We are a machine shop that builds workholding for CNC lathes. Customers who turn valve bodies, fittings and other irregular work need a two-jaw hydraulic power chuck with a through hole.

1. Volume: 600 chucks a year.
2. Spindle: A2-6 nose to ISO 702-1, with six M12 bolts on a 133.4 mm circle (two groups of three, 30 degrees apart) and a 19.05 mm drive button. The chuck must also fit the back plates we stock for other noses: spigot 170 mm across and 5 mm high, three M6 screws on 150 mm.
3. Draw tube: M60 x 2 outside thread. Its 52 mm bore must stay clear through the chuck. The cylinder has 18 mm of stroke and pulls up to 26 kN; its pressure can be set lower.
4. Total static grip: at least 50 kN.
5. Jaw movement: at least 6.5 mm on diameter.
6. Speed: 4,500 rpm, with at least a third of the static grip left on work held from outside.
7. Room: 260 mm swing with the jaws at any setting, and 155 mm ahead of the spindle face. Mass: no more than 25 kg.
8. Customers' own 8-inch top jaws must fit: serrations 1.5 mm x 60 degrees, 14 mm slot, two M12 bolts 25 mm apart. Supply a first set that customers can cut to their work.
9. The jaws must stay captive at every point of the stroke.
10. The tube connection must be adjustable from the front, with the chuck on the spindle, and must hold its setting.
11. It works in coolant and chips. Greasing once a shift must need no dismantling, and stripping for cleaning no more than four times a year.
12. Life: one million clampings at full grip.
13. We turn, mill and grind. We have no press or foundry, and will not buy dies for this volume.

---

## What the numbers ask

50 kN from 26 kN needs a force ratio of at least 1.92. Moving each jaw 3.25 mm within 18 mm of cylinder stroke allows a reduction of at most 5.5 to 1. The mechanism must fit around a 52 mm bore and share its space with six spindle bolts.

There are three load cases: full static grip, repeated a million times; jaws flung outward at speed; and the opening push against an end stop.

## Turning pull into grip

| Option | At the brief's limits | Verdict |
|---|---|---|
| Rocking lever per jaw | A nose of 10 mm radius and 33 mm length at 25 kN has a peak contact pressure of 0.418 x √(25,000 x 210,000 / (33 x 10)) = 1,670 MPa, while sliding | Rejected for wear |
| Wedge at 10.5 degrees | 18 mm gives 3.3 mm a jaw, with nothing spare for play or tube setting | Rejected |
| Wedge at 17 degrees | Ratio about 2.0, which a small loss of grease uses up | Rejected |
| Wedge at 13.25 degrees | 16 mm x tan 13.25° = 3.77 mm a jaw; ratio about 2.5 | Chosen |

The ratios assume friction of 0.085, which is fresh molybdenum disulphide grease, and a fifth of the force lost in the guideways.

I rate the chuck at 23.2 kN pull. Each jaw gets 11.6 / tan(13.25° + 4.86°) = 35.5 kN from the wedge. Guideway friction takes about 7 kN, an estimate to be tested. That leaves 28.7 kN a jaw, or 57.3 kN in all.

The plunger has a leaning T-groove for a hook on each jaw. Its lips pull the hooks inward and its groove floors push them out, so no return spring is needed. The hook is 33 mm wide, and the groove's mouth is 19.5 mm. The lips therefore bear on 13.5 mm of width. At the closed end, 23 mm of length is engaged, which leaves about 305 mm² after the grease holes. The normal force is 37 kN, so the pressure is 121 MPa.

## Six bolts in the wedge's space

A round cavity kept inside the bolt holes could be about 118 mm across. The plunger's lips would then be under 6 mm thick at the hook's edges. I bore the cavity to 132 mm instead, which leaves about 12 mm there. The bolt holes lie half open in its wall, and six 14 mm flutes in the plunger clear the bolts. The holes must be drilled in solid metal before the cavity is bored.

The body's depth adds up as 30 mm ahead of the cavity, 40 mm of plunger, 16 mm of stroke and a 5 mm rear recess: 91 mm. Its diameter is 210 mm. A 250 mm body would add about 10 kg and break the mass limit.

A taper cut straight into the body would save a joint, but would shut out the stocked back plates. A separate A2-6 ring fits the same 170 mm recess. It also stops the plunger's rearward stroke; the cavity's floor stops the forward one.

## Jaws that tip under load

The work pushes outward ahead of the face while the hook is pushed inward behind it, so each jaw tips. Rails 59 mm wide and 15 mm thick carry this under body lips 18 mm thick. Play is 0.02 mm, and each jaw is ground to match its numbered guideway.

I estimate a peak of 800 MPa in the rails' undercuts at rated pull, against a repeated-load limit of 900 to 1,000 MPa for the case. At 26 kN the peak would reach about 900 MPa, which is why the rating is lower than the cylinder's limit.

The top jaws sit on 43 serrations. A T-nut with two M12 bolts clamps them. The soft jaws can be moved 2 teeth inward or 9 outward.

The soft jaws are of 7075 aluminium, for speed, which yields at about 450 MPa. With the bolts tightened to 45 kN each, bolts and grip together press the serrations' flanks at about 120 MPa. Bare bolt heads, bearing on 100 mm², would reach 450 MPa and sink in. A hardened 20 mm washer under each head spreads the load over 181 mm², at 250 MPa.

## Setting the tube from the front

A draw nut turns freely on its flange between the plunger and a screwed-on plunger nut. With the soft jaws and the cover off, a tube wrench, still to be drawn, reaches four slots in its collar. A sprung ball clicks into ten dimples, so one click moves the 2 mm thread by 0.2 mm.

## Chips and grease

The cover's sleeve lines the bore, and the plunger's nose slides over it with 0.25 mm a side. They still overlap by 7 mm at full pull. The T-slots end blind, and the master jaws' inner ends run under the cover. There are no rubber seals.

A nipple in each jaw's outer end feeds the rails and the hook through drillings.

## Pieces, materials and processes

The machined pieces start as bar or tube, because dies are ruled out.

| Piece | Material | Process and what it asks |
|---|---|---|
| Body | 42CrMo4, tempered | Turned, milled, bored; guideways induction hardened and ground, open at both ends for the T-cutter |
| Master jaws (2) | 20MnCr5 | Milled, case hardened, ground; round undercuts at the rails |
| Soft jaws (2) | 7075 aluminium | Milled from flat bar, left plain for boring |
| T-nuts (2) | 42CrMo4 | Milled from tempered bar, blackened |
| Plunger | 20MnCr5 | Turned, milled, case hardened, ground; grooves run right through |
| Draw nut, plunger nut | 42CrMo4 | Turned from tempered tube and hollow bar |
| Cover | C45 | Turned and milled; light cuts on the thin sleeve |
| Adapter | 20MnCr5 | Turned, drilled, case hardened; taper and faces ground |
| Detent spring | Spring steel | Coiled |

Bought: screws, set screws, four hardened washers, the 4 mm ball and two grease nipples.

## Order of assembly

1. Fit nipples and grease plugs. Pass each master jaw in through the cavity and out along its guideway; its hook cannot enter from the rim.
2. Put the draw nut, ball, spring and set screw into the plunger nut, and screw this to the plunger.
3. Set both jaws 9.4 mm inward and push the plunger in from behind. Its grooves take the hooks and slide the jaws out.
4. Fit the adapter, then the cover.
5. Slide in the T-nuts and bolt on the soft jaws, with a washer under each bolt head.
6. Grease, test stroke and grip, and balance.

## Check against the brief

| Need | Verdict |
|---|---|
| 600 a year, no dies | Met: bar and tube, cut and ground; hardening, blackening and spring coiling must be bought in |
| Spindle and back plates | Met by the A2-6 ring and the 170 x 5 mm recess |
| Tube, bore, stroke, pull | Met: M60 x 2, 16 mm, 23.2 kN, and 52 mm clear up to the soft jaws, which stand 16 mm apart when open until the customer bores them |
| Grip 50 kN | 57.3 kN calculated with fresh grease; to be tested. A dry chuck loses about half and misses, so the test must show 50 kN at the end of a shift too |
| Jaw movement 6.5 mm | Met: 7.4 mm after play |
| A third of grip at 4,500 rpm | Not yet shown: the plain sum with the aluminium soft jaws leaves 43%, or 37% at worst, but rests on an estimated guideway loss; to be tested, see below. Steel top jaws must turn slower |
| Swing 260 mm | Met: 236 mm with the soft jaws right out |
| Length 155 mm | Met: 138.5 mm |
| Mass 25 kg | Met: 21.5 kg, from the volumes of the pieces drawn; the six spindle bolts add about 0.7 kg |
| 8-inch top jaws, first set | Met: 1.5 mm x 60° serrations, 14 mm slot, M12 bolts 25 mm apart; two soft jaws |
| Captive jaws | Met: at least 22 mm of hook stays engaged |
| Setting from the front | Met, after removing the soft jaws and the cover; the detent's hold is to be tested |
| Greasing | Met through the two nipples |
| Four strippings a year | To be tested; fine chips can pass the gaps, and if they clog it sooner, the cover and jaws need wipers |
| One million clampings | To be tested; the rail undercuts are a weak spot, and the stress in the body's lips, whose inner corners are drawn sharp, must be worked out first |

Speed decides what the soft jaws are made of. With steel ones, a jaw set of 1.69 kg, at 58 mm in mid-stroke, would be flung out with 1.69 x 0.058 x 471² = 21.7 kN at 4,500 rpm. Taken from 28.7 kN, that leaves 24%. With the soft jaws right out, 0.88 kg would sit 13.5 mm further from the axis, the fling would be 24.4 kN and only 15% would be left.

Aluminium takes 0.46 kg off each set, washers included. The set of 1.23 kg, at 60 mm, is flung out with 1.23 x 0.060 x 471² = 16.4 kN, which leaves 12.3 kN, or 43%. With the soft jaws right out, 0.42 kg sits 13.5 mm further from the axis and adds 1.3 kN, so 28.7 - 17.7 = 11.0 kN remains, or 38%. At the open end of the stroke the set sits 1.9 mm further out, which adds 0.5 kN and leaves 10.5 kN, or 37%. A grip meter at speed must confirm this: a guideway loss of 9 kN would leave 8.3 of 26.5 kN, under a third, and the soft jaws would have to be lighter. Guideway friction should stop opposing the wedge and begin to hold the jaw, but I don't count on that.

I rate the chuck at 4,500 rpm and no more. At 5,000 rpm the aluminium jaws, right out, would be flung with 17.7 x (5,000 / 4,500)² = 21.9 kN, which leaves only 24%. Steel top jaws as large as these must turn slower, and the manual must give their limits for outside gripping, once tested: 4,100 rpm when flush, where 28.7 - 18.0 = 10.7 kN remains, and 3,800 rpm when right out, where 28.7 - 17.4 = 11.3 kN remains. Heavier jaws must turn slower still. The buyer has yet to be asked whether this will do for customers' own jaws.

One trade-off remains: master jaws cannot be swapped between guideways. One hazard stays open: a shallow pocket opens in the bore behind the sleeve when the plunger goes back. It must be blown out with the bore before the jaws open, because the returning plunger squeezes any chips in it against the sleeve. Either the sleeve and the draw nut's collar are redrawn, so that the collar slides inside the sleeve and pushes chips out at the front, or the buyer must agree to the blowing out.

design.py (build123d, millimetres) builds the pieces and their assembly, and ends with product, the parts list, where each made piece names the folder of its shop programs. Its other words: bodies: what moves as one, the first standing still; joins: how the copies of a body hold; joints: a tree, each at 0 in the pose drawn; holds_by: the pair that keeps a setting, or hand, or load; stops: copies that meet at the end of a range; couples: gears, screws, belts and cables; followers: pushed along until they touch; springs: their two ends; order: each copy with the way it comes from, and how far; show: about six seconds of the product at work; stands: false if it is held, hung or bolted down; mounted: what a wall, door or bench holds; part_of: the larger machine; yearly: how many are made in a year; spec: the ratings, loads, sizes and flows of such a product.

FILE: design.py
"""Two-jaw through-hole wedge power chuck, 210 mm, for an A2-6 spindle nose, with its jaws open.

In the main pieces Z lies along the chuck's axis and points to the work, and X lies along the jaws.
"""
from math import cos, radians, sin, sqrt, tan

from build123d import *


edge = 0.5  # broken edges
play, slip, room = 0.02, 0.1, 0.5  # running fits that are ground to match, turned slip fits, free gaps
loose = 0.3  # against faces that are hardened and not ground
drill_point = 118
THREAD_PITCH = {4: 0.7, 5: 0.8, 6: 1, 8: 1.25, 10: 1.5, 12: 1.75}
TAP_DRILL = {4: 3.3, 5: 4.2, 6: 5, 8: 6.8, 10: 8.5, 12: 10.2}
CLEARANCE = {5: 5.5, 6: 6.6, 8: 9, 12: 13.5}

# Body, from the middle of its face
body_d, body_l, rim_chamfer = 210, 91, 2.5
ring_ds, ring_depth = (98.5, 163), 0.5  # V-grooves to line up the jaws by
mark_d, marks = 3, [(-92.5, -25), (92.5, 25), (88, 25)]  # one dimple at guideway 1, two at guideway 2
bolt_circle, bolt_angles = 133.4, (60, 90, 120, 240, 270, 300)  # A2-6
bolt_hole, bolt_cbore, bolt_cbore_depth = CLEARANCE[12], 20, 14
stop_circle, stop_angles, stop_m = 176, (60, 120, 240, 300), 8  # for work stops
eye_m, eye_z = 10, -43  # for a lifting eye
stop_tap, eye_tap, eye_sides = 16, 20, (1, -1)  # a second eye hole keeps the balance
way_w, tee_w, tee_top, tee_bottom, trough_w, trough_z = 37, 62, -18, -33, 30, -36  # guideways
lip_chamfer, mouth_x = 0.8, 102.2  # their edges under the lips and at the rim
throat_d, cavity_d, cavity_z = 61, 132, -30  # the bolt holes lie half open in the cavity's wall
notch_w, notch_x, notch_z = 18, 75, -59  # for the hooks' webs
recess_d, recess_depth = 170, 5  # register of an 8 inch power chuck
recess_z = recess_depth - body_l

# Cover, from the middle of its face
bore_d, cover_d, cover_flats, cover_t = 52, 83, 67, 6.2
cover_circle, cover_angles, cover_m, cover_cbore, cover_cbore_depth = 71, stop_angles, 5, 10, 3.5
sleeve_d, cover_l, cover_screw_l, cover_tap = 55.5, 43, 8, 7

# Wedge: a T-groove in the plunger for the hook of each master jaw
wedge_angle, stroke = 13.25, 16  # 3.7 a jaw once the play is taken up
groove_x, groove_t, groove_w, gap_w = 33, 11.5, 38, 19.5
groove_end_d = groove_t + 2 * room  # the grooves' sides are round
hook_w, hook_z, web_w, root_r, lead_in = 33, -70, 15, 2, 1
hook_in, hook_out = play / 2, groove_t - play / 2
slope = tan(radians(wedge_angle))

# Seat for 8 inch top jaws: serration 1.5 x 60 degrees, slot 14, M12 at 25
pitch, flank, tooth_h, pitch_z = 1.5, 30, 1.1, 2
slot_w, jaw_m, jaw_bolt_pitch = 14, 12, 25
root = pitch / 4 / tan(radians(flank))  # from the pitch line
crest = tooth_h - root

# Master jaw, from the middle of its outer end, level with the body's face
jaw_end, master_l, master_teeth = 103, 71, 43
master_top_l, tooth_floor = master_teeth * pitch, pitch_z - root + 0.1  # the roots are flat
rail_w, rail_bevel, base_w, base_z = 59, 3.5, 26, -35
neck, rail_top, rail_bottom = (way_w - play) / 2, tee_top - play / 2, tee_bottom + play / 2
relief_d, relief_y, relief_z = 3, neck - 0.3, rail_top + 0.3  # round undercuts at the rails' roots
taper_l = 6  # the rails' inner ends fall away, so that the tipping jaw doesn't bear on an edge
lip_z, head_w, head_z, head_chamfer = -6.5, 23, -15.5, 4  # T-slot
nipple_z, nipple_m, well_d, well_depth = -25, 6, 15, 11
slot_x = -52  # the T-slot ends blind, round about this point, and leaves a wall that runs under the cover
land_z = cavity_z + room  # clear of the plunger
web_x, web_r, pocket_x, pocket_z, pocket_r, base_r = -31, 12, -36, -24.5, 4.5, 1.5
nipple_thread_l, nipple_tap, gallery_l = 5.5, 8, 58  # grease ways
feed_d, rail_feed_x, rail_feed_y, wing_feed_y, wedge_feed_z, wedge_feed_l = 2.5, -25, 23, 13.5, -52.5, 8.5
grease_w, grease_depth, grease_x, grease_ends = 3, 0.6, -9, {rail_top: -60, rail_bottom: -31}  # grooves in the rails
plug_m, plug_l, plug_tap = 4, 4, 5.1
index_x, index_l, jaw_stroke = -30, 4, 3.7  # a line on the jaw travels between two on the body

# Soft jaw, from its outer end on the pitch line
soft_l, soft_w, soft_h, soft_slot_z = 95, 35, 33.5, 4
soft_bolts, soft_cbore, soft_mouth = [-24 - k * jaw_bolt_pitch for k in (0, 1)], 21, 22.5
soft_teeth, soft_hole, soft_seat, jaw_bolt_l = 49, 13, 11, 25
washer_d, washer_t = 20, 2  # keep the bolt heads from sinking into the aluminium

# T-nut, from its shoulders, midway between the bolts
tnut_end, tnut_w, tnut_head, tnut_tongue, tnut_chamfer, tongue_play = 23, 22, 8, 12, 3.5, 0.03

# Plunger, from the middle of its front face
plunger_l = cavity_z - recess_z - stroke
plunger_bore, wedge_l, skirt_bore, skirt_gap = sleeve_d + room, 26, 106, 54
nose_d, nose_l = throat_d - 2 * room, 10  # slides over the cover's sleeve
flute_d = 14  # clear of the mounting bolts
eased_r, eased_x = 67.4, 2  # off-centre arcs keep the lips, which spread under load, clear of the bore

# Plunger nut and draw nut, from the plunger's rear seat
ring_t, ring_notch_x, ring_notch_w, ring_notch_r = 13.5, 38.5, 42, 5
ring_circle, ring_angles = 89, (40, 90, 140, 220, 270, 320)
ring_m, ring_screw_l, ring_tap, ring_cbore, ring_cbore_depth = 8, 16, 13, 14, 8.5
tube_m, tube_pitch, tube_thread_l = 60, 2, 18  # for a draw tube M60 x 2
nut_d, nut_front, nut_tail, flange_d, flange_t = 66, 7.5, 16, 72, 5
runout_d, runout_w, collar_d, collar_l, wrench_w = 60.5, 3, 60, 5, 8  # the collar has four slots for the wrench
collar_z = nut_front + collar_l

# Detent: a sprung ball in the plunger nut sits on the rim of a dimple in the draw nut
detent_angle, detent_z, detent_m, detent_screw_l, detent_tap = 65, -9.3, 5, 5, 7
ball_d, dimples, dimple_d, dimple_depth = 4, 10, 3, 0.5
spring_d, spring_wire, spring_coils, spring_free = 3.8, 0.6, 11, 14
ball_r = (nut_d + sqrt(ball_d**2 - dimple_d**2)) / 2
spring_r, detent_screw_r = ball_r + ball_d / 2, skirt_bore / 2 - room
spring_l = detent_screw_r - detent_screw_l - spring_r

# Adapter, from the middle of its front face; A2-6 to ISO 702-1
adapter_t, adapter_fit, taper_d, taper_slope = 17, 0.01, 106.375, 1 / 8
button_d, button_depth, button_angles = 19.5, 8.5, (0, 180)  # for the 19.05 drive button
adapter_circle, adapter_angles = 150, (15, 135, 255)
adapter_m, adapter_screw_l, adapter_tap, adapter_cbore, adapter_cbore_depth = 6, 20, 12, 11, 7

MIN, MID, MAX = Align.MIN, Align.CENTER, Align.MAX
UP, DOWN = (MID, MID, MIN), (MID, MID, MAX)


def on_circle(d, angles):
    return [(d / 2 * cos(radians(a)), d / 2 * sin(radians(a))) for a in angles]


def from_front(z, d, angles):
    return [Pos(x, y, z) for x, y in on_circle(d, angles)]


def from_behind(z, d, angles):
    return [place * Rot(180, 0, 0) for place in from_front(z, d, angles)]


def radial(r):
    """A place on the detent's axis, with z pointing outward."""
    return Rot(0, 0, detent_angle) * Pos(r, 0, detent_z) * Rot(0, 90, 0)


def point_l(d):
    return d / 2 / tan(radians(drill_point / 2))


def pilot_l(m, depth):
    """How deep the tap drill goes for a thread of that depth."""
    return depth + 2 * THREAD_PITCH[m]


def turned(*profile):
    with BuildPart(mode=Mode.PRIVATE) as part:
        with BuildSketch(Plane.XZ):
            Polygon(*profile, align=None)
        revolve(axis=Axis.Z)
    return part.part


def drilled(d, depth):
    return turned((0, 0), (d / 2, 0), (d / 2, -depth), (0, -depth - point_l(d)))


def tapped(m, depth, drill_depth=None):
    """A blind tapped hole, with its countersink."""
    thread = turned((0, 0), (m / 2 + edge, 0), (m / 2, -edge), (m / 2, -depth), (0, -depth))
    return thread + drilled(TAP_DRILL[m], drill_depth or pilot_l(m, depth))


def hexagon(z, across_flats, depth):
    with BuildPart(mode=Mode.PRIVATE) as prism:
        with BuildSketch(Plane.XY.offset(z)):
            RegularPolygon(across_flats / 2, 6, major_radius=False)
        extrude(amount=-depth)
    return prism.part


def scribed():
    """An index line, from its end along Y."""
    with BuildPart(mode=Mode.PRIVATE) as line:
        with BuildSketch(Plane.XZ):
            Polygon((-ring_depth, 0), (ring_depth, 0), (0, -ring_depth), align=None)
        extrude(amount=-2 * index_l)
        Cone(0, ring_depth, ring_depth, align=DOWN)
    return line.part


def both_sides(*half):
    """A section that is symmetric about its upright."""
    return [*half, *[(-u, v) for u, v in reversed(half)]]


def teeth(start, count):
    """The outline of a row of teeth that point up, from a root at x = start toward -x."""
    run = tooth_h * tan(radians(flank))
    tooth = [(0, -root), (run, crest), (pitch - run, crest)]
    return [(start - k * pitch - u, v) for k in range(count) for u, v in tooth] + [(start - count * pitch, -root)]


def hook_x(z, out):
    """The master jaw's x at height z, on the face that lies 'out' beyond the floor of the plunger's groove."""
    return groove_x - jaw_end + (cavity_z - z) * slope + out / cos(radians(wedge_angle))


master_plan = [(x, y) for y, x in both_sides((way_w / 2, 0), (rail_w / 2, -rail_bevel), (rail_w / 2, -master_l))]
slot_half = [(head_w / 2, lip_z), (head_w / 2, head_z + head_chamfer), (head_w / 2 - head_chamfer, head_z)]
hook_tip = [(hook_x(z, out), z) for z, out in ((hook_z + 2 * lead_in, hook_in), (hook_z, hook_in + lead_in), (hook_z, hook_out - lead_in))]
groove_place = Pos(groove_x, 0, 0) * Rot(0, -wedge_angle, 0)
nipple_place = Pos(-well_depth, 0, nipple_z) * Rot(0, 90, 0)
hook_face = Plane((hook_x(wedge_feed_z, hook_in), 0, wedge_feed_z), x_dir=(0, 1, 0), z_dir=(-1, 0, -slope))
riser_end = hook_face.offset(-wedge_feed_l).origin
riser_plug, riser_l = Pos(riser_end.X, 0, head_z), head_z - riser_end.Z + feed_d
rail_plugs = [Pos(rail_feed_x, side * rail_w / 2, nipple_z) * Rot(-side * 90, 0, 0) for side in (1, -1)]
rail_feeds = [(rail_feed_x, side * rail_feed_y) for side in (1, -1)]
stroke_lines = [(-jaw_end - index_x + travel, -way_w / 2 - index_l) for travel in (0, jaw_stroke)]


def make_body():
    r, way, c = body_d / 2, way_w / 2, 2 * edge
    with BuildPart() as body:
        add(turned((throat_d / 2, -cover_t), (cover_d / 2, -cover_t), (cover_d / 2, 0), (r - rim_chamfer, 0),
                   (r, -rim_chamfer), (r, c - body_l), (r - c, -body_l), (recess_d / 2 + edge, -body_l),
                   (recess_d / 2, edge - body_l), (recess_d / 2, recess_z), (cavity_d / 2 + edge, recess_z),
                   (cavity_d / 2, recess_z + edge), (cavity_d / 2, cavity_z), (throat_d / 2, cavity_z)))
        for d in ring_ds:
            add(turned((d / 2 - ring_depth, 0), (d / 2 + ring_depth, 0), (d / 2, -ring_depth)), mode=Mode.SUBTRACT)
        with BuildSketch(Plane.YZ):  # both guideways, in one line
            Polygon(*both_sides((way + edge, 0), (way, -edge), (way, tee_top + lip_chamfer), (way + lip_chamfer, tee_top),
                                (tee_w / 2, tee_top), (tee_w / 2, tee_bottom), (trough_w / 2, tee_bottom),
                                (trough_w / 2, trough_z)), align=None)
        extrude(amount=r, both=True, mode=Mode.SUBTRACT)
        with BuildSketch():  # their mouths
            with PolarLocations(mouth_x, 2):
                Polygon((0, way), (0, -way), (r - mouth_x, mouth_x - r - way), (r - mouth_x, way + r - mouth_x), align=None)
        extrude(amount=tee_top, mode=Mode.SUBTRACT)
        with BuildSketch(Plane.XY.offset(notch_z)):
            SlotCenterToCenter(2 * notch_x, notch_w)
        extrude(amount=trough_z - notch_z, mode=Mode.SUBTRACT)
        with Locations(*on_circle(bolt_circle, bolt_angles)):
            CounterBoreHole(bolt_hole / 2, bolt_cbore / 2, bolt_cbore_depth)
            CounterSinkHole(bolt_hole / 2, bolt_cbore / 2 + edge, counter_sink_angle=90)
        with Locations(*marks):
            Cone(0, mark_d / 2, mark_d / 2, align=DOWN, mode=Mode.SUBTRACT)
        with Locations(*stroke_lines):
            add(scribed(), mode=Mode.SUBTRACT)
        with Locations(*on_circle(stop_circle, stop_angles)):
            add(tapped(stop_m, stop_tap), mode=Mode.SUBTRACT)
        with Locations(*from_front(-cover_t, cover_circle, cover_angles)):
            add(tapped(cover_m, cover_tap), mode=Mode.SUBTRACT)
        with Locations(*from_behind(recess_z, adapter_circle, adapter_angles)):
            add(tapped(adapter_m, adapter_tap), mode=Mode.SUBTRACT)
        with Locations(*[Pos(0, side * r, eye_z) * Rot(-side * 90, 0, 0) for side in eye_sides]):
            add(tapped(eye_m, eye_tap), mode=Mode.SUBTRACT)
    return body.part


def lip_room():
    """Beside the web, where a lip of the plunger runs."""
    below = hook_z - groove_t
    with BuildPart(mode=Mode.PRIVATE) as pocket:
        with BuildSketch(Plane.XZ.offset(web_w / 2)) as outline:
            Polygon((hook_x(below, hook_out), below), (hook_x(pocket_z, hook_out), pocket_z), (pocket_x, pocket_z),
                    (pocket_x, base_z), (0, base_z), (0, below), align=None)
            fillet(outline.vertices().group_by(Axis.Y)[-1], pocket_r)
            fillet(outline.vertices().sort_by_distance((pocket_x, base_z))[0], base_r)
        extrude(amount=rail_w)
        fillet(pocket.edges().group_by(Axis.Y)[-1], root_r)
    return pocket.part


def make_master_jaw():
    with BuildPart() as jaw:
        with BuildSketch(Plane.YZ):  # neck, rails and base
            Polygon(*both_sides((neck, tooth_floor), (neck, rail_top), (rail_w / 2, rail_top), (rail_w / 2, rail_bottom),
                                (base_w / 2, rail_bottom), (base_w / 2, base_z)), align=None)
            with Locations(*[Pos(side * relief_y, relief_z) * Rot(0, 0, 90 - side * 45) * Pos(relief_d, 0) for side in (1, -1)]):
                SlotCenterToCenter(2 * relief_d, relief_d, mode=Mode.SUBTRACT)
        extrude(amount=-master_l)
        with BuildSketch():  # the rails' outer ends follow the rim
            Polygon(*master_plan, align=None)
        extrude(amount=master_l, both=True, mode=Mode.INTERSECT)
        with BuildSketch(Plane.XZ.offset(rail_w / 2), Plane.XZ.offset(-rail_w / 2)):
            Polygon((-master_l, rail_top), (-master_l, rail_top - room), (taper_l - master_l, rail_top), align=None)
        extrude(amount=rail_w / 2 - neck - room, both=True, mode=Mode.SUBTRACT)
        with Locations((-master_top_l, 0, lip_z)):  # step under the cover
            Box(master_l, rail_w, master_l, align=(MAX, MID, MIN), mode=Mode.SUBTRACT)
        with Locations((pocket_x - pocket_r, 0, land_z)):
            Box(master_l, rail_w, master_l, align=(MAX, MID, MAX), mode=Mode.SUBTRACT)

        with BuildSketch(Plane.XZ) as hook:  # hook and web; the tip is narrowed to find its groove
            Polygon((hook_x(land_z, hook_in), land_z), *hook_tip, (web_x, base_z), (0, base_z), (0, land_z), align=None)
            fillet(hook.vertices().sort_by_distance((web_x, base_z))[0], web_r)
        extrude(amount=hook_w / 2, both=True)
        with BuildSketch(Plane.YZ), Locations((0, rail_bottom)):  # the base keeps its width
            Rectangle(rail_w, rail_bottom - base_z, align=(MID, MAX))
            Rectangle(base_w, rail_bottom - base_z, align=(MID, MAX), mode=Mode.SUBTRACT)
        extrude(amount=pocket_x - pocket_r, mode=Mode.SUBTRACT)
        mirror(lip_room(), Plane.XZ, mode=Mode.SUBTRACT)
        add(lip_room(), mode=Mode.SUBTRACT)
        split(bisect_by=hook_face, keep=Keep.BOTTOM)

        with BuildSketch(Plane.XZ):
            with Locations((0, pitch_z)):
                Polygon(*teeth(0, master_teeth), (-master_top_l, -pitch), (0, -pitch), align=None)
        extrude(amount=neck, both=True)
        with BuildSketch(Plane.YZ):  # T-slot
            Polygon(*both_sides(*slot_half), align=None)
        extrude(amount=slot_x, mode=Mode.SUBTRACT)
        with Locations((slot_x, 0)):
            add(turned((0, lip_z), *slot_half, (0, head_z)), mode=Mode.SUBTRACT)
        Box(master_l, slot_w, -2 * lip_z, align=(MAX, MID, MID), mode=Mode.SUBTRACT)
        with Locations(Pos(index_x, neck, pitch_z - index_l) * Rot(-90, 0, 0) * Rot(0, 0, 180)):
            add(scribed(), mode=Mode.SUBTRACT)

        # Grease goes from the nipple along a gallery, across to both faces of both rails, and down the hook to its
        # inner face and through its wings. At every stroke each outlet lies under a running face, so all share the pressure.
        with Locations(nipple_place * Pos(0, 0, well_depth)):
            CounterSinkHole(well_d / 2, well_d / 2 + edge, well_depth, 90)
        with Locations(nipple_place):
            add(tapped(nipple_m, nipple_tap, gallery_l - well_depth), mode=Mode.SUBTRACT)
        with Locations(*rail_plugs):
            add(tapped(plug_m, plug_tap, rail_w / 2), mode=Mode.SUBTRACT)
        with BuildSketch(Plane.XY.offset(rail_top)), Locations(*rail_feeds):
            Circle(feed_d / 2)
        extrude(amount=rail_bottom - rail_top, mode=Mode.SUBTRACT)
        for z, end in grease_ends.items():
            with BuildSketch(Plane.XY.offset(z)), Locations(*[((grease_x + end) / 2, y) for _, y in rail_feeds]):
                SlotCenterToCenter(grease_x - end, grease_w)
            extrude(amount=grease_depth, both=True, mode=Mode.SUBTRACT)
        with Locations(riser_plug):
            add(tapped(plug_m, plug_tap, riser_l), mode=Mode.SUBTRACT)
        with BuildSketch(hook_face):
            SlotCenterToCenter(2 * wing_feed_y, grease_w)
        extrude(amount=-grease_depth, mode=Mode.SUBTRACT)
        with Locations(hook_face):
            add(drilled(feed_d, wedge_feed_l - 1), mode=Mode.SUBTRACT)
            with Locations((wing_feed_y, 0), (-wing_feed_y, 0)):
                Hole(feed_d / 2, groove_t)
    return jaw.part


def make_soft_jaw():
    with BuildPart() as jaw:
        with BuildSketch(Plane.XY.offset(root)) as plan:
            Rectangle(soft_l, soft_w, align=(MAX, MID))
            chamfer(plan.vertices(), edge)
        extrude(amount=soft_h - root)
        chamfer(jaw.edges().group_by(Axis.Z)[-1], edge)
        with BuildSketch(Plane.XZ):
            row = [(x, -z) for x, z in teeth(-pitch / 2, soft_teeth)]
            Polygon(*row, (row[-1][0], pitch), (row[0][0], pitch), align=None)
        extrude(amount=soft_w / 2, both=True)
        with Locations((0, 0, soft_slot_z)):
            Box(soft_l, slot_w, soft_h, align=(MAX, MID, MAX), mode=Mode.SUBTRACT)
        with Locations(*[(x, 0, soft_h) for x in soft_bolts]):
            CounterBoreHole(soft_hole / 2, soft_cbore / 2, soft_h - soft_seat)
            CounterSinkHole(soft_hole / 2, soft_mouth / 2, counter_sink_angle=90)
    return jaw.part


def make_t_nut():
    tongue, inner = (slot_w - tongue_play) / 2, -jaw_bolt_pitch / 2
    head = [(tnut_w / 2, tnut_chamfer - tnut_head), (tnut_w / 2 - tnut_chamfer, -tnut_head)]
    with BuildPart() as nut:
        with BuildSketch(Plane.YZ.offset(inner)):
            Polygon(*both_sides((tnut_w / 2, tnut_tongue), *head), align=None)
        extrude(amount=tnut_end - inner)
        with Locations((inner, 0)):  # round, like the end of its slot
            add(turned((0, tnut_tongue), (tnut_w / 2, tnut_tongue), *head, (0, -tnut_head)))
        with GridLocations(0, 2 * tongue + tnut_w, 1, 2):
            Box(4 * tnut_end, tnut_w, tnut_tongue, align=UP, mode=Mode.SUBTRACT)
        with GridLocations(jaw_bolt_pitch, 0, 2, 1):
            Hole(jaw_m / 2)
    return nut.part


def make_cover():
    r, bore, sleeve = cover_d / 2 - slip, bore_d / 2, sleeve_d / 2
    with BuildPart() as cover:
        add(turned((bore + 2 * edge, 0), (r, 0), (r, edge - cover_t), (r - edge, -cover_t), (sleeve, -cover_t),
                   (sleeve, edge - cover_l), (sleeve - edge, -cover_l), (bore + edge, -cover_l), (bore, edge - cover_l),
                   (bore, -2 * edge)))
        Box(cover_flats, cover_d, cover_l, align=DOWN, mode=Mode.INTERSECT)  # flats for the master jaws
        with Locations(*on_circle(cover_circle, cover_angles)):
            CounterBoreHole(CLEARANCE[cover_m] / 2, cover_cbore / 2, cover_cbore_depth)
    return cover.part


def make_plunger():
    r, bore, nose, skirt = (cavity_d - play) / 2, plunger_bore / 2, nose_d / 2, skirt_bore / 2
    pilot, pilot_z, collar, end_z = (nut_d + room) / 2, nut_front + room - wedge_l, (collar_d + room) / 2, collar_z + room - wedge_l
    with BuildPart() as plunger:
        add(turned((bore + edge, nose_l), (nose - edge, nose_l), (nose, nose_l - edge), (nose, 0), (r - 2 * edge, 0),
                   (r, -2 * edge), (r, edge - plunger_l), (r - edge, -plunger_l), (skirt + edge, -plunger_l),
                   (skirt, edge - plunger_l), (skirt, -wedge_l), (pilot, -wedge_l), (pilot, pilot_z), (collar, pilot_z),
                   (collar, end_z), (bore, end_z), (bore, nose_l - edge)))
        for x in (eased_x, -eased_x):
            with Locations((x, 0)):
                Cylinder(eased_r, 3 * plunger_l, mode=Mode.INTERSECT)
        with Locations(*on_circle(bolt_circle, bolt_angles)):
            Cylinder(flute_d / 2, plunger_l, align=DOWN, mode=Mode.SUBTRACT)
        with Locations(groove_place, Rot(0, 0, 180) * groove_place):
            Box(groove_t, groove_w, 3 * plunger_l, align=(MIN, MID, MID), mode=Mode.SUBTRACT)
            Box(r, gap_w, 3 * plunger_l, align=(MIN, MID, MID), mode=Mode.SUBTRACT)
            with Locations((groove_t / 2, groove_w / 2), (groove_t / 2, -groove_w / 2)):
                Cylinder(groove_end_d / 2, 3 * plunger_l, mode=Mode.SUBTRACT)
        with Locations((0, 0, -wedge_l)):  # the skirt is open behind the grooves
            Box(cavity_d, skirt_gap, plunger_l, align=DOWN, mode=Mode.SUBTRACT)
        with Locations(*from_behind(-wedge_l, ring_circle, ring_angles)):
            add(tapped(ring_m, ring_tap), mode=Mode.SUBTRACT)
    return plunger.part


def make_draw_nut():
    r, flange, thread, thread_end = nut_d / 2, flange_d / 2, tube_m / 2, tube_thread_l - nut_tail
    with BuildPart() as nut:
        add(turned((bore_d / 2, collar_z), (collar_d / 2 - edge, collar_z), (collar_d / 2, collar_z - edge), (collar_d / 2, nut_front),
                   (r - edge, nut_front), (r, nut_front - edge), (r, 0), (flange, 0),
                   (flange, -flange_t), (r, -flange_t), (r, edge - nut_tail), (r - edge, -nut_tail),
                   (thread + edge, -nut_tail), (thread, edge - nut_tail), (thread, thread_end), (runout_d / 2, thread_end),
                   (runout_d / 2, thread_end + runout_w), (bore_d / 2, thread_end + runout_w)))
        with Locations((0, 0, nut_front)), PolarLocations(0, 2, angular_range=180):
            Box(flange_d, wrench_w, collar_l, align=UP, mode=Mode.SUBTRACT)
        with PolarLocations(r, dimples), Locations(Pos(0, 0, detent_z) * Rot(0, 90, 0)):
            add(drilled(dimple_d, dimple_depth), mode=Mode.SUBTRACT)
    return nut.part


def make_plunger_nut():
    r, bore, pocket = (skirt_bore - loose) / 2, (nut_d + room) / 2, (flange_d + room) / 2
    with BuildPart() as ring:
        add(turned((pocket, 0), (r - 2 * edge, 0), (r, -2 * edge), (r, edge - ring_t), (r - edge, -ring_t), (bore, -ring_t),
                   (bore, -flange_t - loose), (pocket, -flange_t - loose)))
        with BuildSketch(), PolarLocations(ring_notch_x, 2):  # room for the hooks
            RectangleRounded(r, ring_notch_w, ring_notch_r, align=(MIN, MID))
        extrude(amount=-ring_t, mode=Mode.SUBTRACT)
        with Locations(*from_behind(-ring_t, ring_circle, ring_angles)):
            CounterBoreHole(CLEARANCE[ring_m] / 2, ring_cbore / 2, ring_cbore_depth)
        with Locations(radial(r)):
            add(tapped(detent_m, detent_tap, r - bore + room), mode=Mode.SUBTRACT)
    return ring.part


def make_adapter():
    r, c, taper = (recess_d - adapter_fit) / 2, 2 * edge, taper_d / 2
    with BuildPart() as adapter:
        add(turned((taper - adapter_t * taper_slope, 0), (r - c, 0), (r, -c), (r, c - adapter_t), (r - c, -adapter_t),
                   (taper + c, -adapter_t), (taper - c * taper_slope, c - adapter_t)))
        with Locations(*on_circle(bolt_circle, bolt_angles)):
            Hole(bolt_hole / 2)
        with Locations(*from_behind(-adapter_t, bolt_circle, button_angles)):
            Hole(button_d / 2, button_depth)
        with Locations(*from_behind(-adapter_t, adapter_circle, adapter_angles)):
            CounterBoreHole(CLEARANCE[adapter_m] / 2, adapter_cbore / 2, adapter_cbore_depth)
    return adapter.part


def make_detent_spring():
    with BuildPart() as spring:
        Cylinder(spring_d / 2, spring_l, align=UP)
        Hole(spring_d / 2 - spring_wire)
    return spring.part


def make_cap_screw(m, length):
    """ISO 4762."""
    head, key = {6: (10, 5), 8: (13, 6), 12: (18, 10)}[m]
    with BuildPart() as screw:
        Cylinder(head / 2, m, align=UP)
        chamfer(screw.edges().sort_by(Axis.Z)[-1], m / 10)
        Cylinder(m / 2, length, align=DOWN)
        add(hexagon(m, key, m / 2), mode=Mode.SUBTRACT)
    return screw.part


def make_jaw_washer():
    """ISO 7092, M12."""
    with BuildPart() as washer:
        Cylinder(washer_d / 2, washer_t, align=UP)
        Hole(soft_hole / 2)
    return washer.part


def make_cover_screw():
    """ISO 7380, M5."""
    head, height, key = 9.5, 2.75, 3
    with BuildPart() as screw:
        Cylinder(head / 2, height, align=UP)
        fillet(screw.edges().sort_by(Axis.Z)[-1], height - edge)
        Cylinder(cover_m / 2, cover_screw_l, align=DOWN)
        add(hexagon(height, key, height - 1), mode=Mode.SUBTRACT)
    return screw.part


def make_set_screw(m, length):
    """ISO 4026."""
    with BuildPart() as screw:
        Cylinder(m / 2, length, align=DOWN)
        add(hexagon(0, m / 2, length / 2), mode=Mode.SUBTRACT)
    return screw.part


def make_grease_nipple():
    """DIN 71412 A, M6 x 1."""
    flats, flats_h, stem, head, height, hole = 7, 3, 4.5, 6.5, 10, 2
    with BuildPart() as nipple:
        add(hexagon(flats_h, flats, flats_h))
        Cylinder(nipple_m / 2, nipple_thread_l, align=DOWN)
        Cylinder(stem / 2, height, align=UP)
        with Locations((0, 0, height - stem / 2)):
            Sphere(head / 2)
        split(bisect_by=Plane.XY.offset(height), keep=Keep.BOTTOM)
        Hole(hole / 2)
    return nipple.part


chuck = Pos(0, 0, body_d / 2) * Rot(90, 0, 0)
jaws = [chuck * Rot(0, 0, a) * Pos(jaw_end, 0, 0) for a in (180, 0)]
seat = chuck * Pos(0, 0, cavity_z - wedge_l)

if __name__ == "__main__":
    master_jaw, soft_jaw, t_nut, nipple = make_master_jaw(), make_soft_jaw(), make_t_nut(), make_grease_nipple()
    jaw_bolt, cover_screw, plug = make_cap_screw(jaw_m, jaw_bolt_l), make_cover_screw(), make_set_screw(plug_m, plug_l)
    jaw_washer = make_jaw_washer()
    ring_screw, adapter_screw = make_cap_screw(ring_m, ring_screw_l), make_cap_screw(adapter_m, adapter_screw_l)
    cover_seats = from_front(-cover_cbore_depth, cover_circle, cover_angles)
    ring_seats = from_behind(ring_cbore_depth - ring_t, ring_circle, ring_angles)
    adapter_seats = from_behind(recess_z - adapter_t + adapter_cbore_depth, adapter_circle, adapter_angles)
    assembly = Compound(children=[
        chuck * make_body(),  # Body-1
        *[jaw * master_jaw for jaw in jaws],  # Master jaw
        *[jaw * Pos(0, 0, pitch_z) * soft_jaw for jaw in jaws],  # Soft jaw
        *[jaw * Pos(sum(soft_bolts) / 2, 0, lip_z) * t_nut for jaw in jaws],  # T-nut
        *[jaw * Pos(x, 0, pitch_z + soft_seat) * jaw_washer for jaw in jaws for x in soft_bolts],  # Jaw washer
        *[jaw * Pos(x, 0, pitch_z + soft_seat + washer_t) * jaw_bolt for jaw in jaws for x in soft_bolts],  # Jaw bolt
        *[jaw * nipple_place * nipple for jaw in jaws],  # Grease nipple
        *[jaw * place * plug for jaw in jaws for place in (*rail_plugs, riser_plug)],  # Grease plug
        chuck * make_cover(),  # Cover-1
        *[chuck * place * cover_screw for place in cover_seats],  # Cover screw
        chuck * Pos(0, 0, cavity_z) * make_plunger(),  # Plunger-1
        seat * Rot(0, 0, detent_angle) * make_draw_nut(),  # Draw nut-1
        seat * make_plunger_nut(),  # Plunger nut-1
        *[seat * place * ring_screw for place in ring_seats],  # Plunger nut screw
        seat * radial(ball_r) * Sphere(ball_d / 2),  # Detent ball-1
        seat * radial(spring_r) * make_detent_spring(),  # Detent spring-1
        seat * radial(detent_screw_r) * make_set_screw(detent_m, detent_screw_l),  # Detent screw-1
        chuck * Pos(0, 0, recess_z) * make_adapter(),  # Adapter-1
        *[chuck * place * adapter_screw for place in adapter_seats],  # Adapter screw
    ])


def copies(name, count):
    return [f"{name}-{n + 1}" for n in range(count)]


def at(place):
    return list(place.position)


def put(names, way, travel):
    return {"put": names, "from": way, "travel": travel}


def plugs(n):
    return copies("Grease plug", 3 * n)[-3:]


def jaw_set(n):
    return [*(f"{name}-{n}" for name in ("Master jaw", "Soft jaw", "T-nut", "Grease nipple")), *copies("Jaw bolt", 2 * n)[-2:],
            *copies("Jaw washer", 2 * n)[-2:], *plugs(n)]


def jaw_steps(n, side):
    """A master jaw goes in through the cavity from behind, and is then pushed out along its guideway."""
    return [{"group": f"master {n}", "steps": [
                {"put": [f"Master jaw-{n}"]}, put([f"Grease nipple-{n}"], [side, 0, 0], 20),
                *[put([plug], way, 25) for plug, way in zip(plugs(n), ([0, 0, side], [0, 0, -side], FRONT))]]},
            {"put": [f"@master {n}"], "path": [[-side * (groove_x + 20), 0, 0], [0, body_l + 10, 0]]}]


FRONT, BACK, OUTWARD = [0, -1, 0], [0, 1, 0], list(Plane(seat * radial(0)).z_dir)
SIDES = {1: -1, 2: 1}
PULL, GRIP = 23200, 57300  # rated newtons, at rest and greased; each jaw takes half of both
RPM, JAW_KG, JAW_R = 4500, 1.23, 60  # a whole jaw set, at mid-stroke
FLING = round(JAW_KG * JAW_R / 1000 * radians(6 * RPM) ** 2, -2)
ALLOY, CASE_STEEL, C45 = "alloy steel 42CrMo4", "case-hardening steel 20MnCr5", "steel C45"
product = {
    "name": "Two-jaw hydraulic power chuck, 210 mm, A2-6",
    "yearly": 600,
    "part_of": "CNC lathe",
    "stands": False,
    "mounted": ["Adapter-1"],  # six M12 bolts, not drawn, clamp body and adapter together to the spindle
    "pieces": {
        "Body": {"folder": "body", "material": ALLOY, "finish": "polished steel"},  # ground bright and oiled
        "Master jaw": {"folder": "master_jaw", "material": CASE_STEEL, "finish": "steel"},
        "Soft jaw": {"folder": "soft_jaw", "material": "aluminium EN AW-7075", "finish": "aluminium"},  # to be bored to suit the work
        "T-nut": {"folder": "t_nut", "material": ALLOY, "finish": "blackened steel"},
        "Cover": {"folder": "cover", "material": C45, "finish": "blackened steel"},
        "Plunger": {"folder": "plunger", "material": CASE_STEEL, "finish": "steel"},
        "Draw nut": {"folder": "draw_nut", "material": ALLOY, "finish": "steel"},
        "Plunger nut": {"folder": "plunger_nut", "material": ALLOY, "finish": "steel"},
        "Adapter": {"folder": "adapter", "material": CASE_STEEL, "finish": "steel"},
        "Detent spring": {"folder": "detent_spring", "material": "spring steel", "finish": "steel"},
        # The ISO 4762 screws are of class 12.9
        "Jaw bolt": {"bought": f"ISO4762 M{jaw_m}x{jaw_bolt_l}", "finish": "blackened steel"},
        "Jaw washer": {"bought": f"washer ISO 7092-{jaw_m}-300HV", "material": "steel", "finish": "steel", "grams": 3},
        "Cover screw": {"bought": f"ISO7380 M{cover_m}x{cover_screw_l}", "finish": "blackened steel"},
        "Plunger nut screw": {"bought": f"ISO4762 M{ring_m}x{ring_screw_l}", "finish": "blackened steel"},
        "Adapter screw": {"bought": f"ISO4762 M{adapter_m}x{adapter_screw_l}", "finish": "blackened steel"},
        "Detent screw": {"bought": f"ISO4026 M{detent_m}x{detent_screw_l}", "finish": "blackened steel"},
        "Grease plug": {"bought": f"ISO4026 M{plug_m}x{plug_l}", "finish": "blackened steel"},
        "Detent ball": {"bought": f"BALL {ball_d}"},
        "Grease nipple": {"bought": "grease nipple DIN 71412 A M6x1", "material": "steel", "finish": "zinc steel", "grams": 3,
                          "threads": [{"male": True, "d": nipple_m, "pitch": 1, "from": [0, 0, 0], "to": [0, 0, -nipple_thread_l]}]},
    },
    "bodies": {
        "body": ["Body-1"],
        "plunger": ["Plunger-1", "Plunger nut-1", "Detent screw-1", "Detent spring-1", *copies("Plunger nut screw", 6)],
        "draw nut": ["Draw nut-1"],
        "ball": ["Detent ball-1"],
        # Unbolted, a soft jaw can be turned round, or moved with its T-nut by whole teeth, 2 inward to 9 outward
        **{f"jaw {n}": jaw_set(n) for n in SIDES},
    },
    "joins": [  # threadlocker, which seals the plugs and lets go for service
        *[[plug, f"Master jaw-{n}", "glue"] for n in SIDES for plug in plugs(n)],
        *[[screw, "Plunger-1", "glue"] for screw in copies("Plunger nut screw", 6)], ["Detent screw-1", "Plunger nut-1", "glue"]],
    "joints": [
        {"name": "pull", "type": "slide", "on": "body", "moves": "plunger", "at": at(seat), "axis": BACK, "range": [0, stroke]},
        *[{"name": f"jaw {n}", "type": "slide", "on": "body", "moves": f"jaw {n}", "at": at(jaws[n - 1]), "axis": [-side, 0, 0],
           "range": [0, stroke * slope]} for n, side in SIDES.items()],
        # Turned by a tube wrench with the cover off, the draw nut screws along the lathe's draw tube
        {"name": "set stroke", "type": "hinge", "on": "plunger", "moves": "draw nut", "at": at(seat), "axis": BACK,
         "holds_by": ["Detent ball-1", "Draw nut-1"]},
        {"name": "detent", "type": "slide", "on": "plunger", "moves": "ball", "at": at(seat * radial(ball_r)), "axis": OUTWARD,
         "range": [0, (nut_d + ball_d) / 2 - ball_r]},
    ],
    "couples": [{"follows": f"jaw {n}", "drive": "pull", "ratio": slope, "between": [f"Master jaw-{n}", "Plunger-1"]} for n in SIDES],
    "followers": [{"joint": "detent", "between": ["Detent ball-1", "Draw nut-1"], "toward": -1}],
    "springs": [{"copy": "Detent spring-1", "from": ["ball", at(seat * radial(spring_r))],
                 "to": ["plunger", at(seat * radial(spring_r + spring_l))]}],
    "stops": [{"joint": "pull", "at": 0, "between": ["Plunger-1", "Body-1"]},
              {"joint": "pull", "at": stroke, "between": ["Plunger-1", "Adapter-1"]}],
    "order": [
        {"put": ["Body-1"]},
        *[step for n, side in SIDES.items() for step in jaw_steps(n, side)],
        {"group": "wedge", "steps": [
            {"put": ["Plunger nut-1"]}, put(["Draw nut-1"], FRONT, 25),
            put(["Detent ball-1"], OUTWARD, 25), put(["Detent spring-1"], OUTWARD, 25), put(["Detent screw-1"], OUTWARD, 10),
            put(["Plunger-1"], FRONT, 30), put(copies("Plunger nut screw", 6), BACK, 30)]},
        put(["@wedge"], BACK, 80),  # the jaws start 9.4 mm further in; the grooves take both hooks and slide them out
        put(["Adapter-1"], BACK, 20), put(copies("Adapter screw", 3), BACK, 30),
        put(["Cover-1"], FRONT, 55), put(copies("Cover screw", 4), FRONT, 20),
        *[put([f"T-nut-{n}"], [side, 0, 0], 70) for n, side in SIDES.items()],
        put(copies("Soft jaw", 2), FRONT, 20), put(copies("Jaw washer", 4), FRONT, 30), put(copies("Jaw bolt", 4), FRONT, 55),
    ],
    "show": 2 * [{"move": {"pull": stroke}, "seconds": 1.5}, {"move": {"pull": 0}, "seconds": 1.5}],
    "spec": {
        "size": [body_d, adapter_t - recess_z + pitch_z + soft_h, body_d], "grams": 21500, "rpm": RPM,
        "mates": [["Adapter-1", "A2-6 chuck"], ["Body-1", "power chuck 8 in"], ["Master jaw-1", "jaw 8 in"], ["Draw nut-1", "M60x2"]],
        "work": [{"drive": "pull", "by": "fluid", "out": f"jaw {n}", "travel": jaw_stroke, "newtons": GRIP / 2, "rated": PULL / 2}
                 for n in SIDES],
        "loads": [{"joint": "pull", "newtons": PULL}, {"on": "Draw nut-1", "newtons": PULL, "way": BACK},
                  *[{"on": f"Soft jaw-{n}", "newtons": GRIP / 2, "way": [side, 0, 0],
                     "at": at(jaws[n - 1] * Pos(-soft_l, 0, pitch_z + soft_h / 2))} for n, side in SIDES.items()],
                  *[{"on": f"Master jaw-{n}", "newtons": FLING, "way": [side, 0, 0], "at": at(jaws[n - 1] * Pos(JAW_R - jaw_end, 0, lip_z))}
                    for n, side in SIDES.items()]],
        "flows": [{"of": "grease", "bar": 100, "bore": 2, "in": at(jaws[0] * nipple_place), "out": at(jaws[0] * outlet)}
                  for outlet in (Pos(*rail_feeds[0], rail_bottom + 1), hook_face.location * Pos(wing_feed_y, 0, 1 - groove_t))],
    },
}
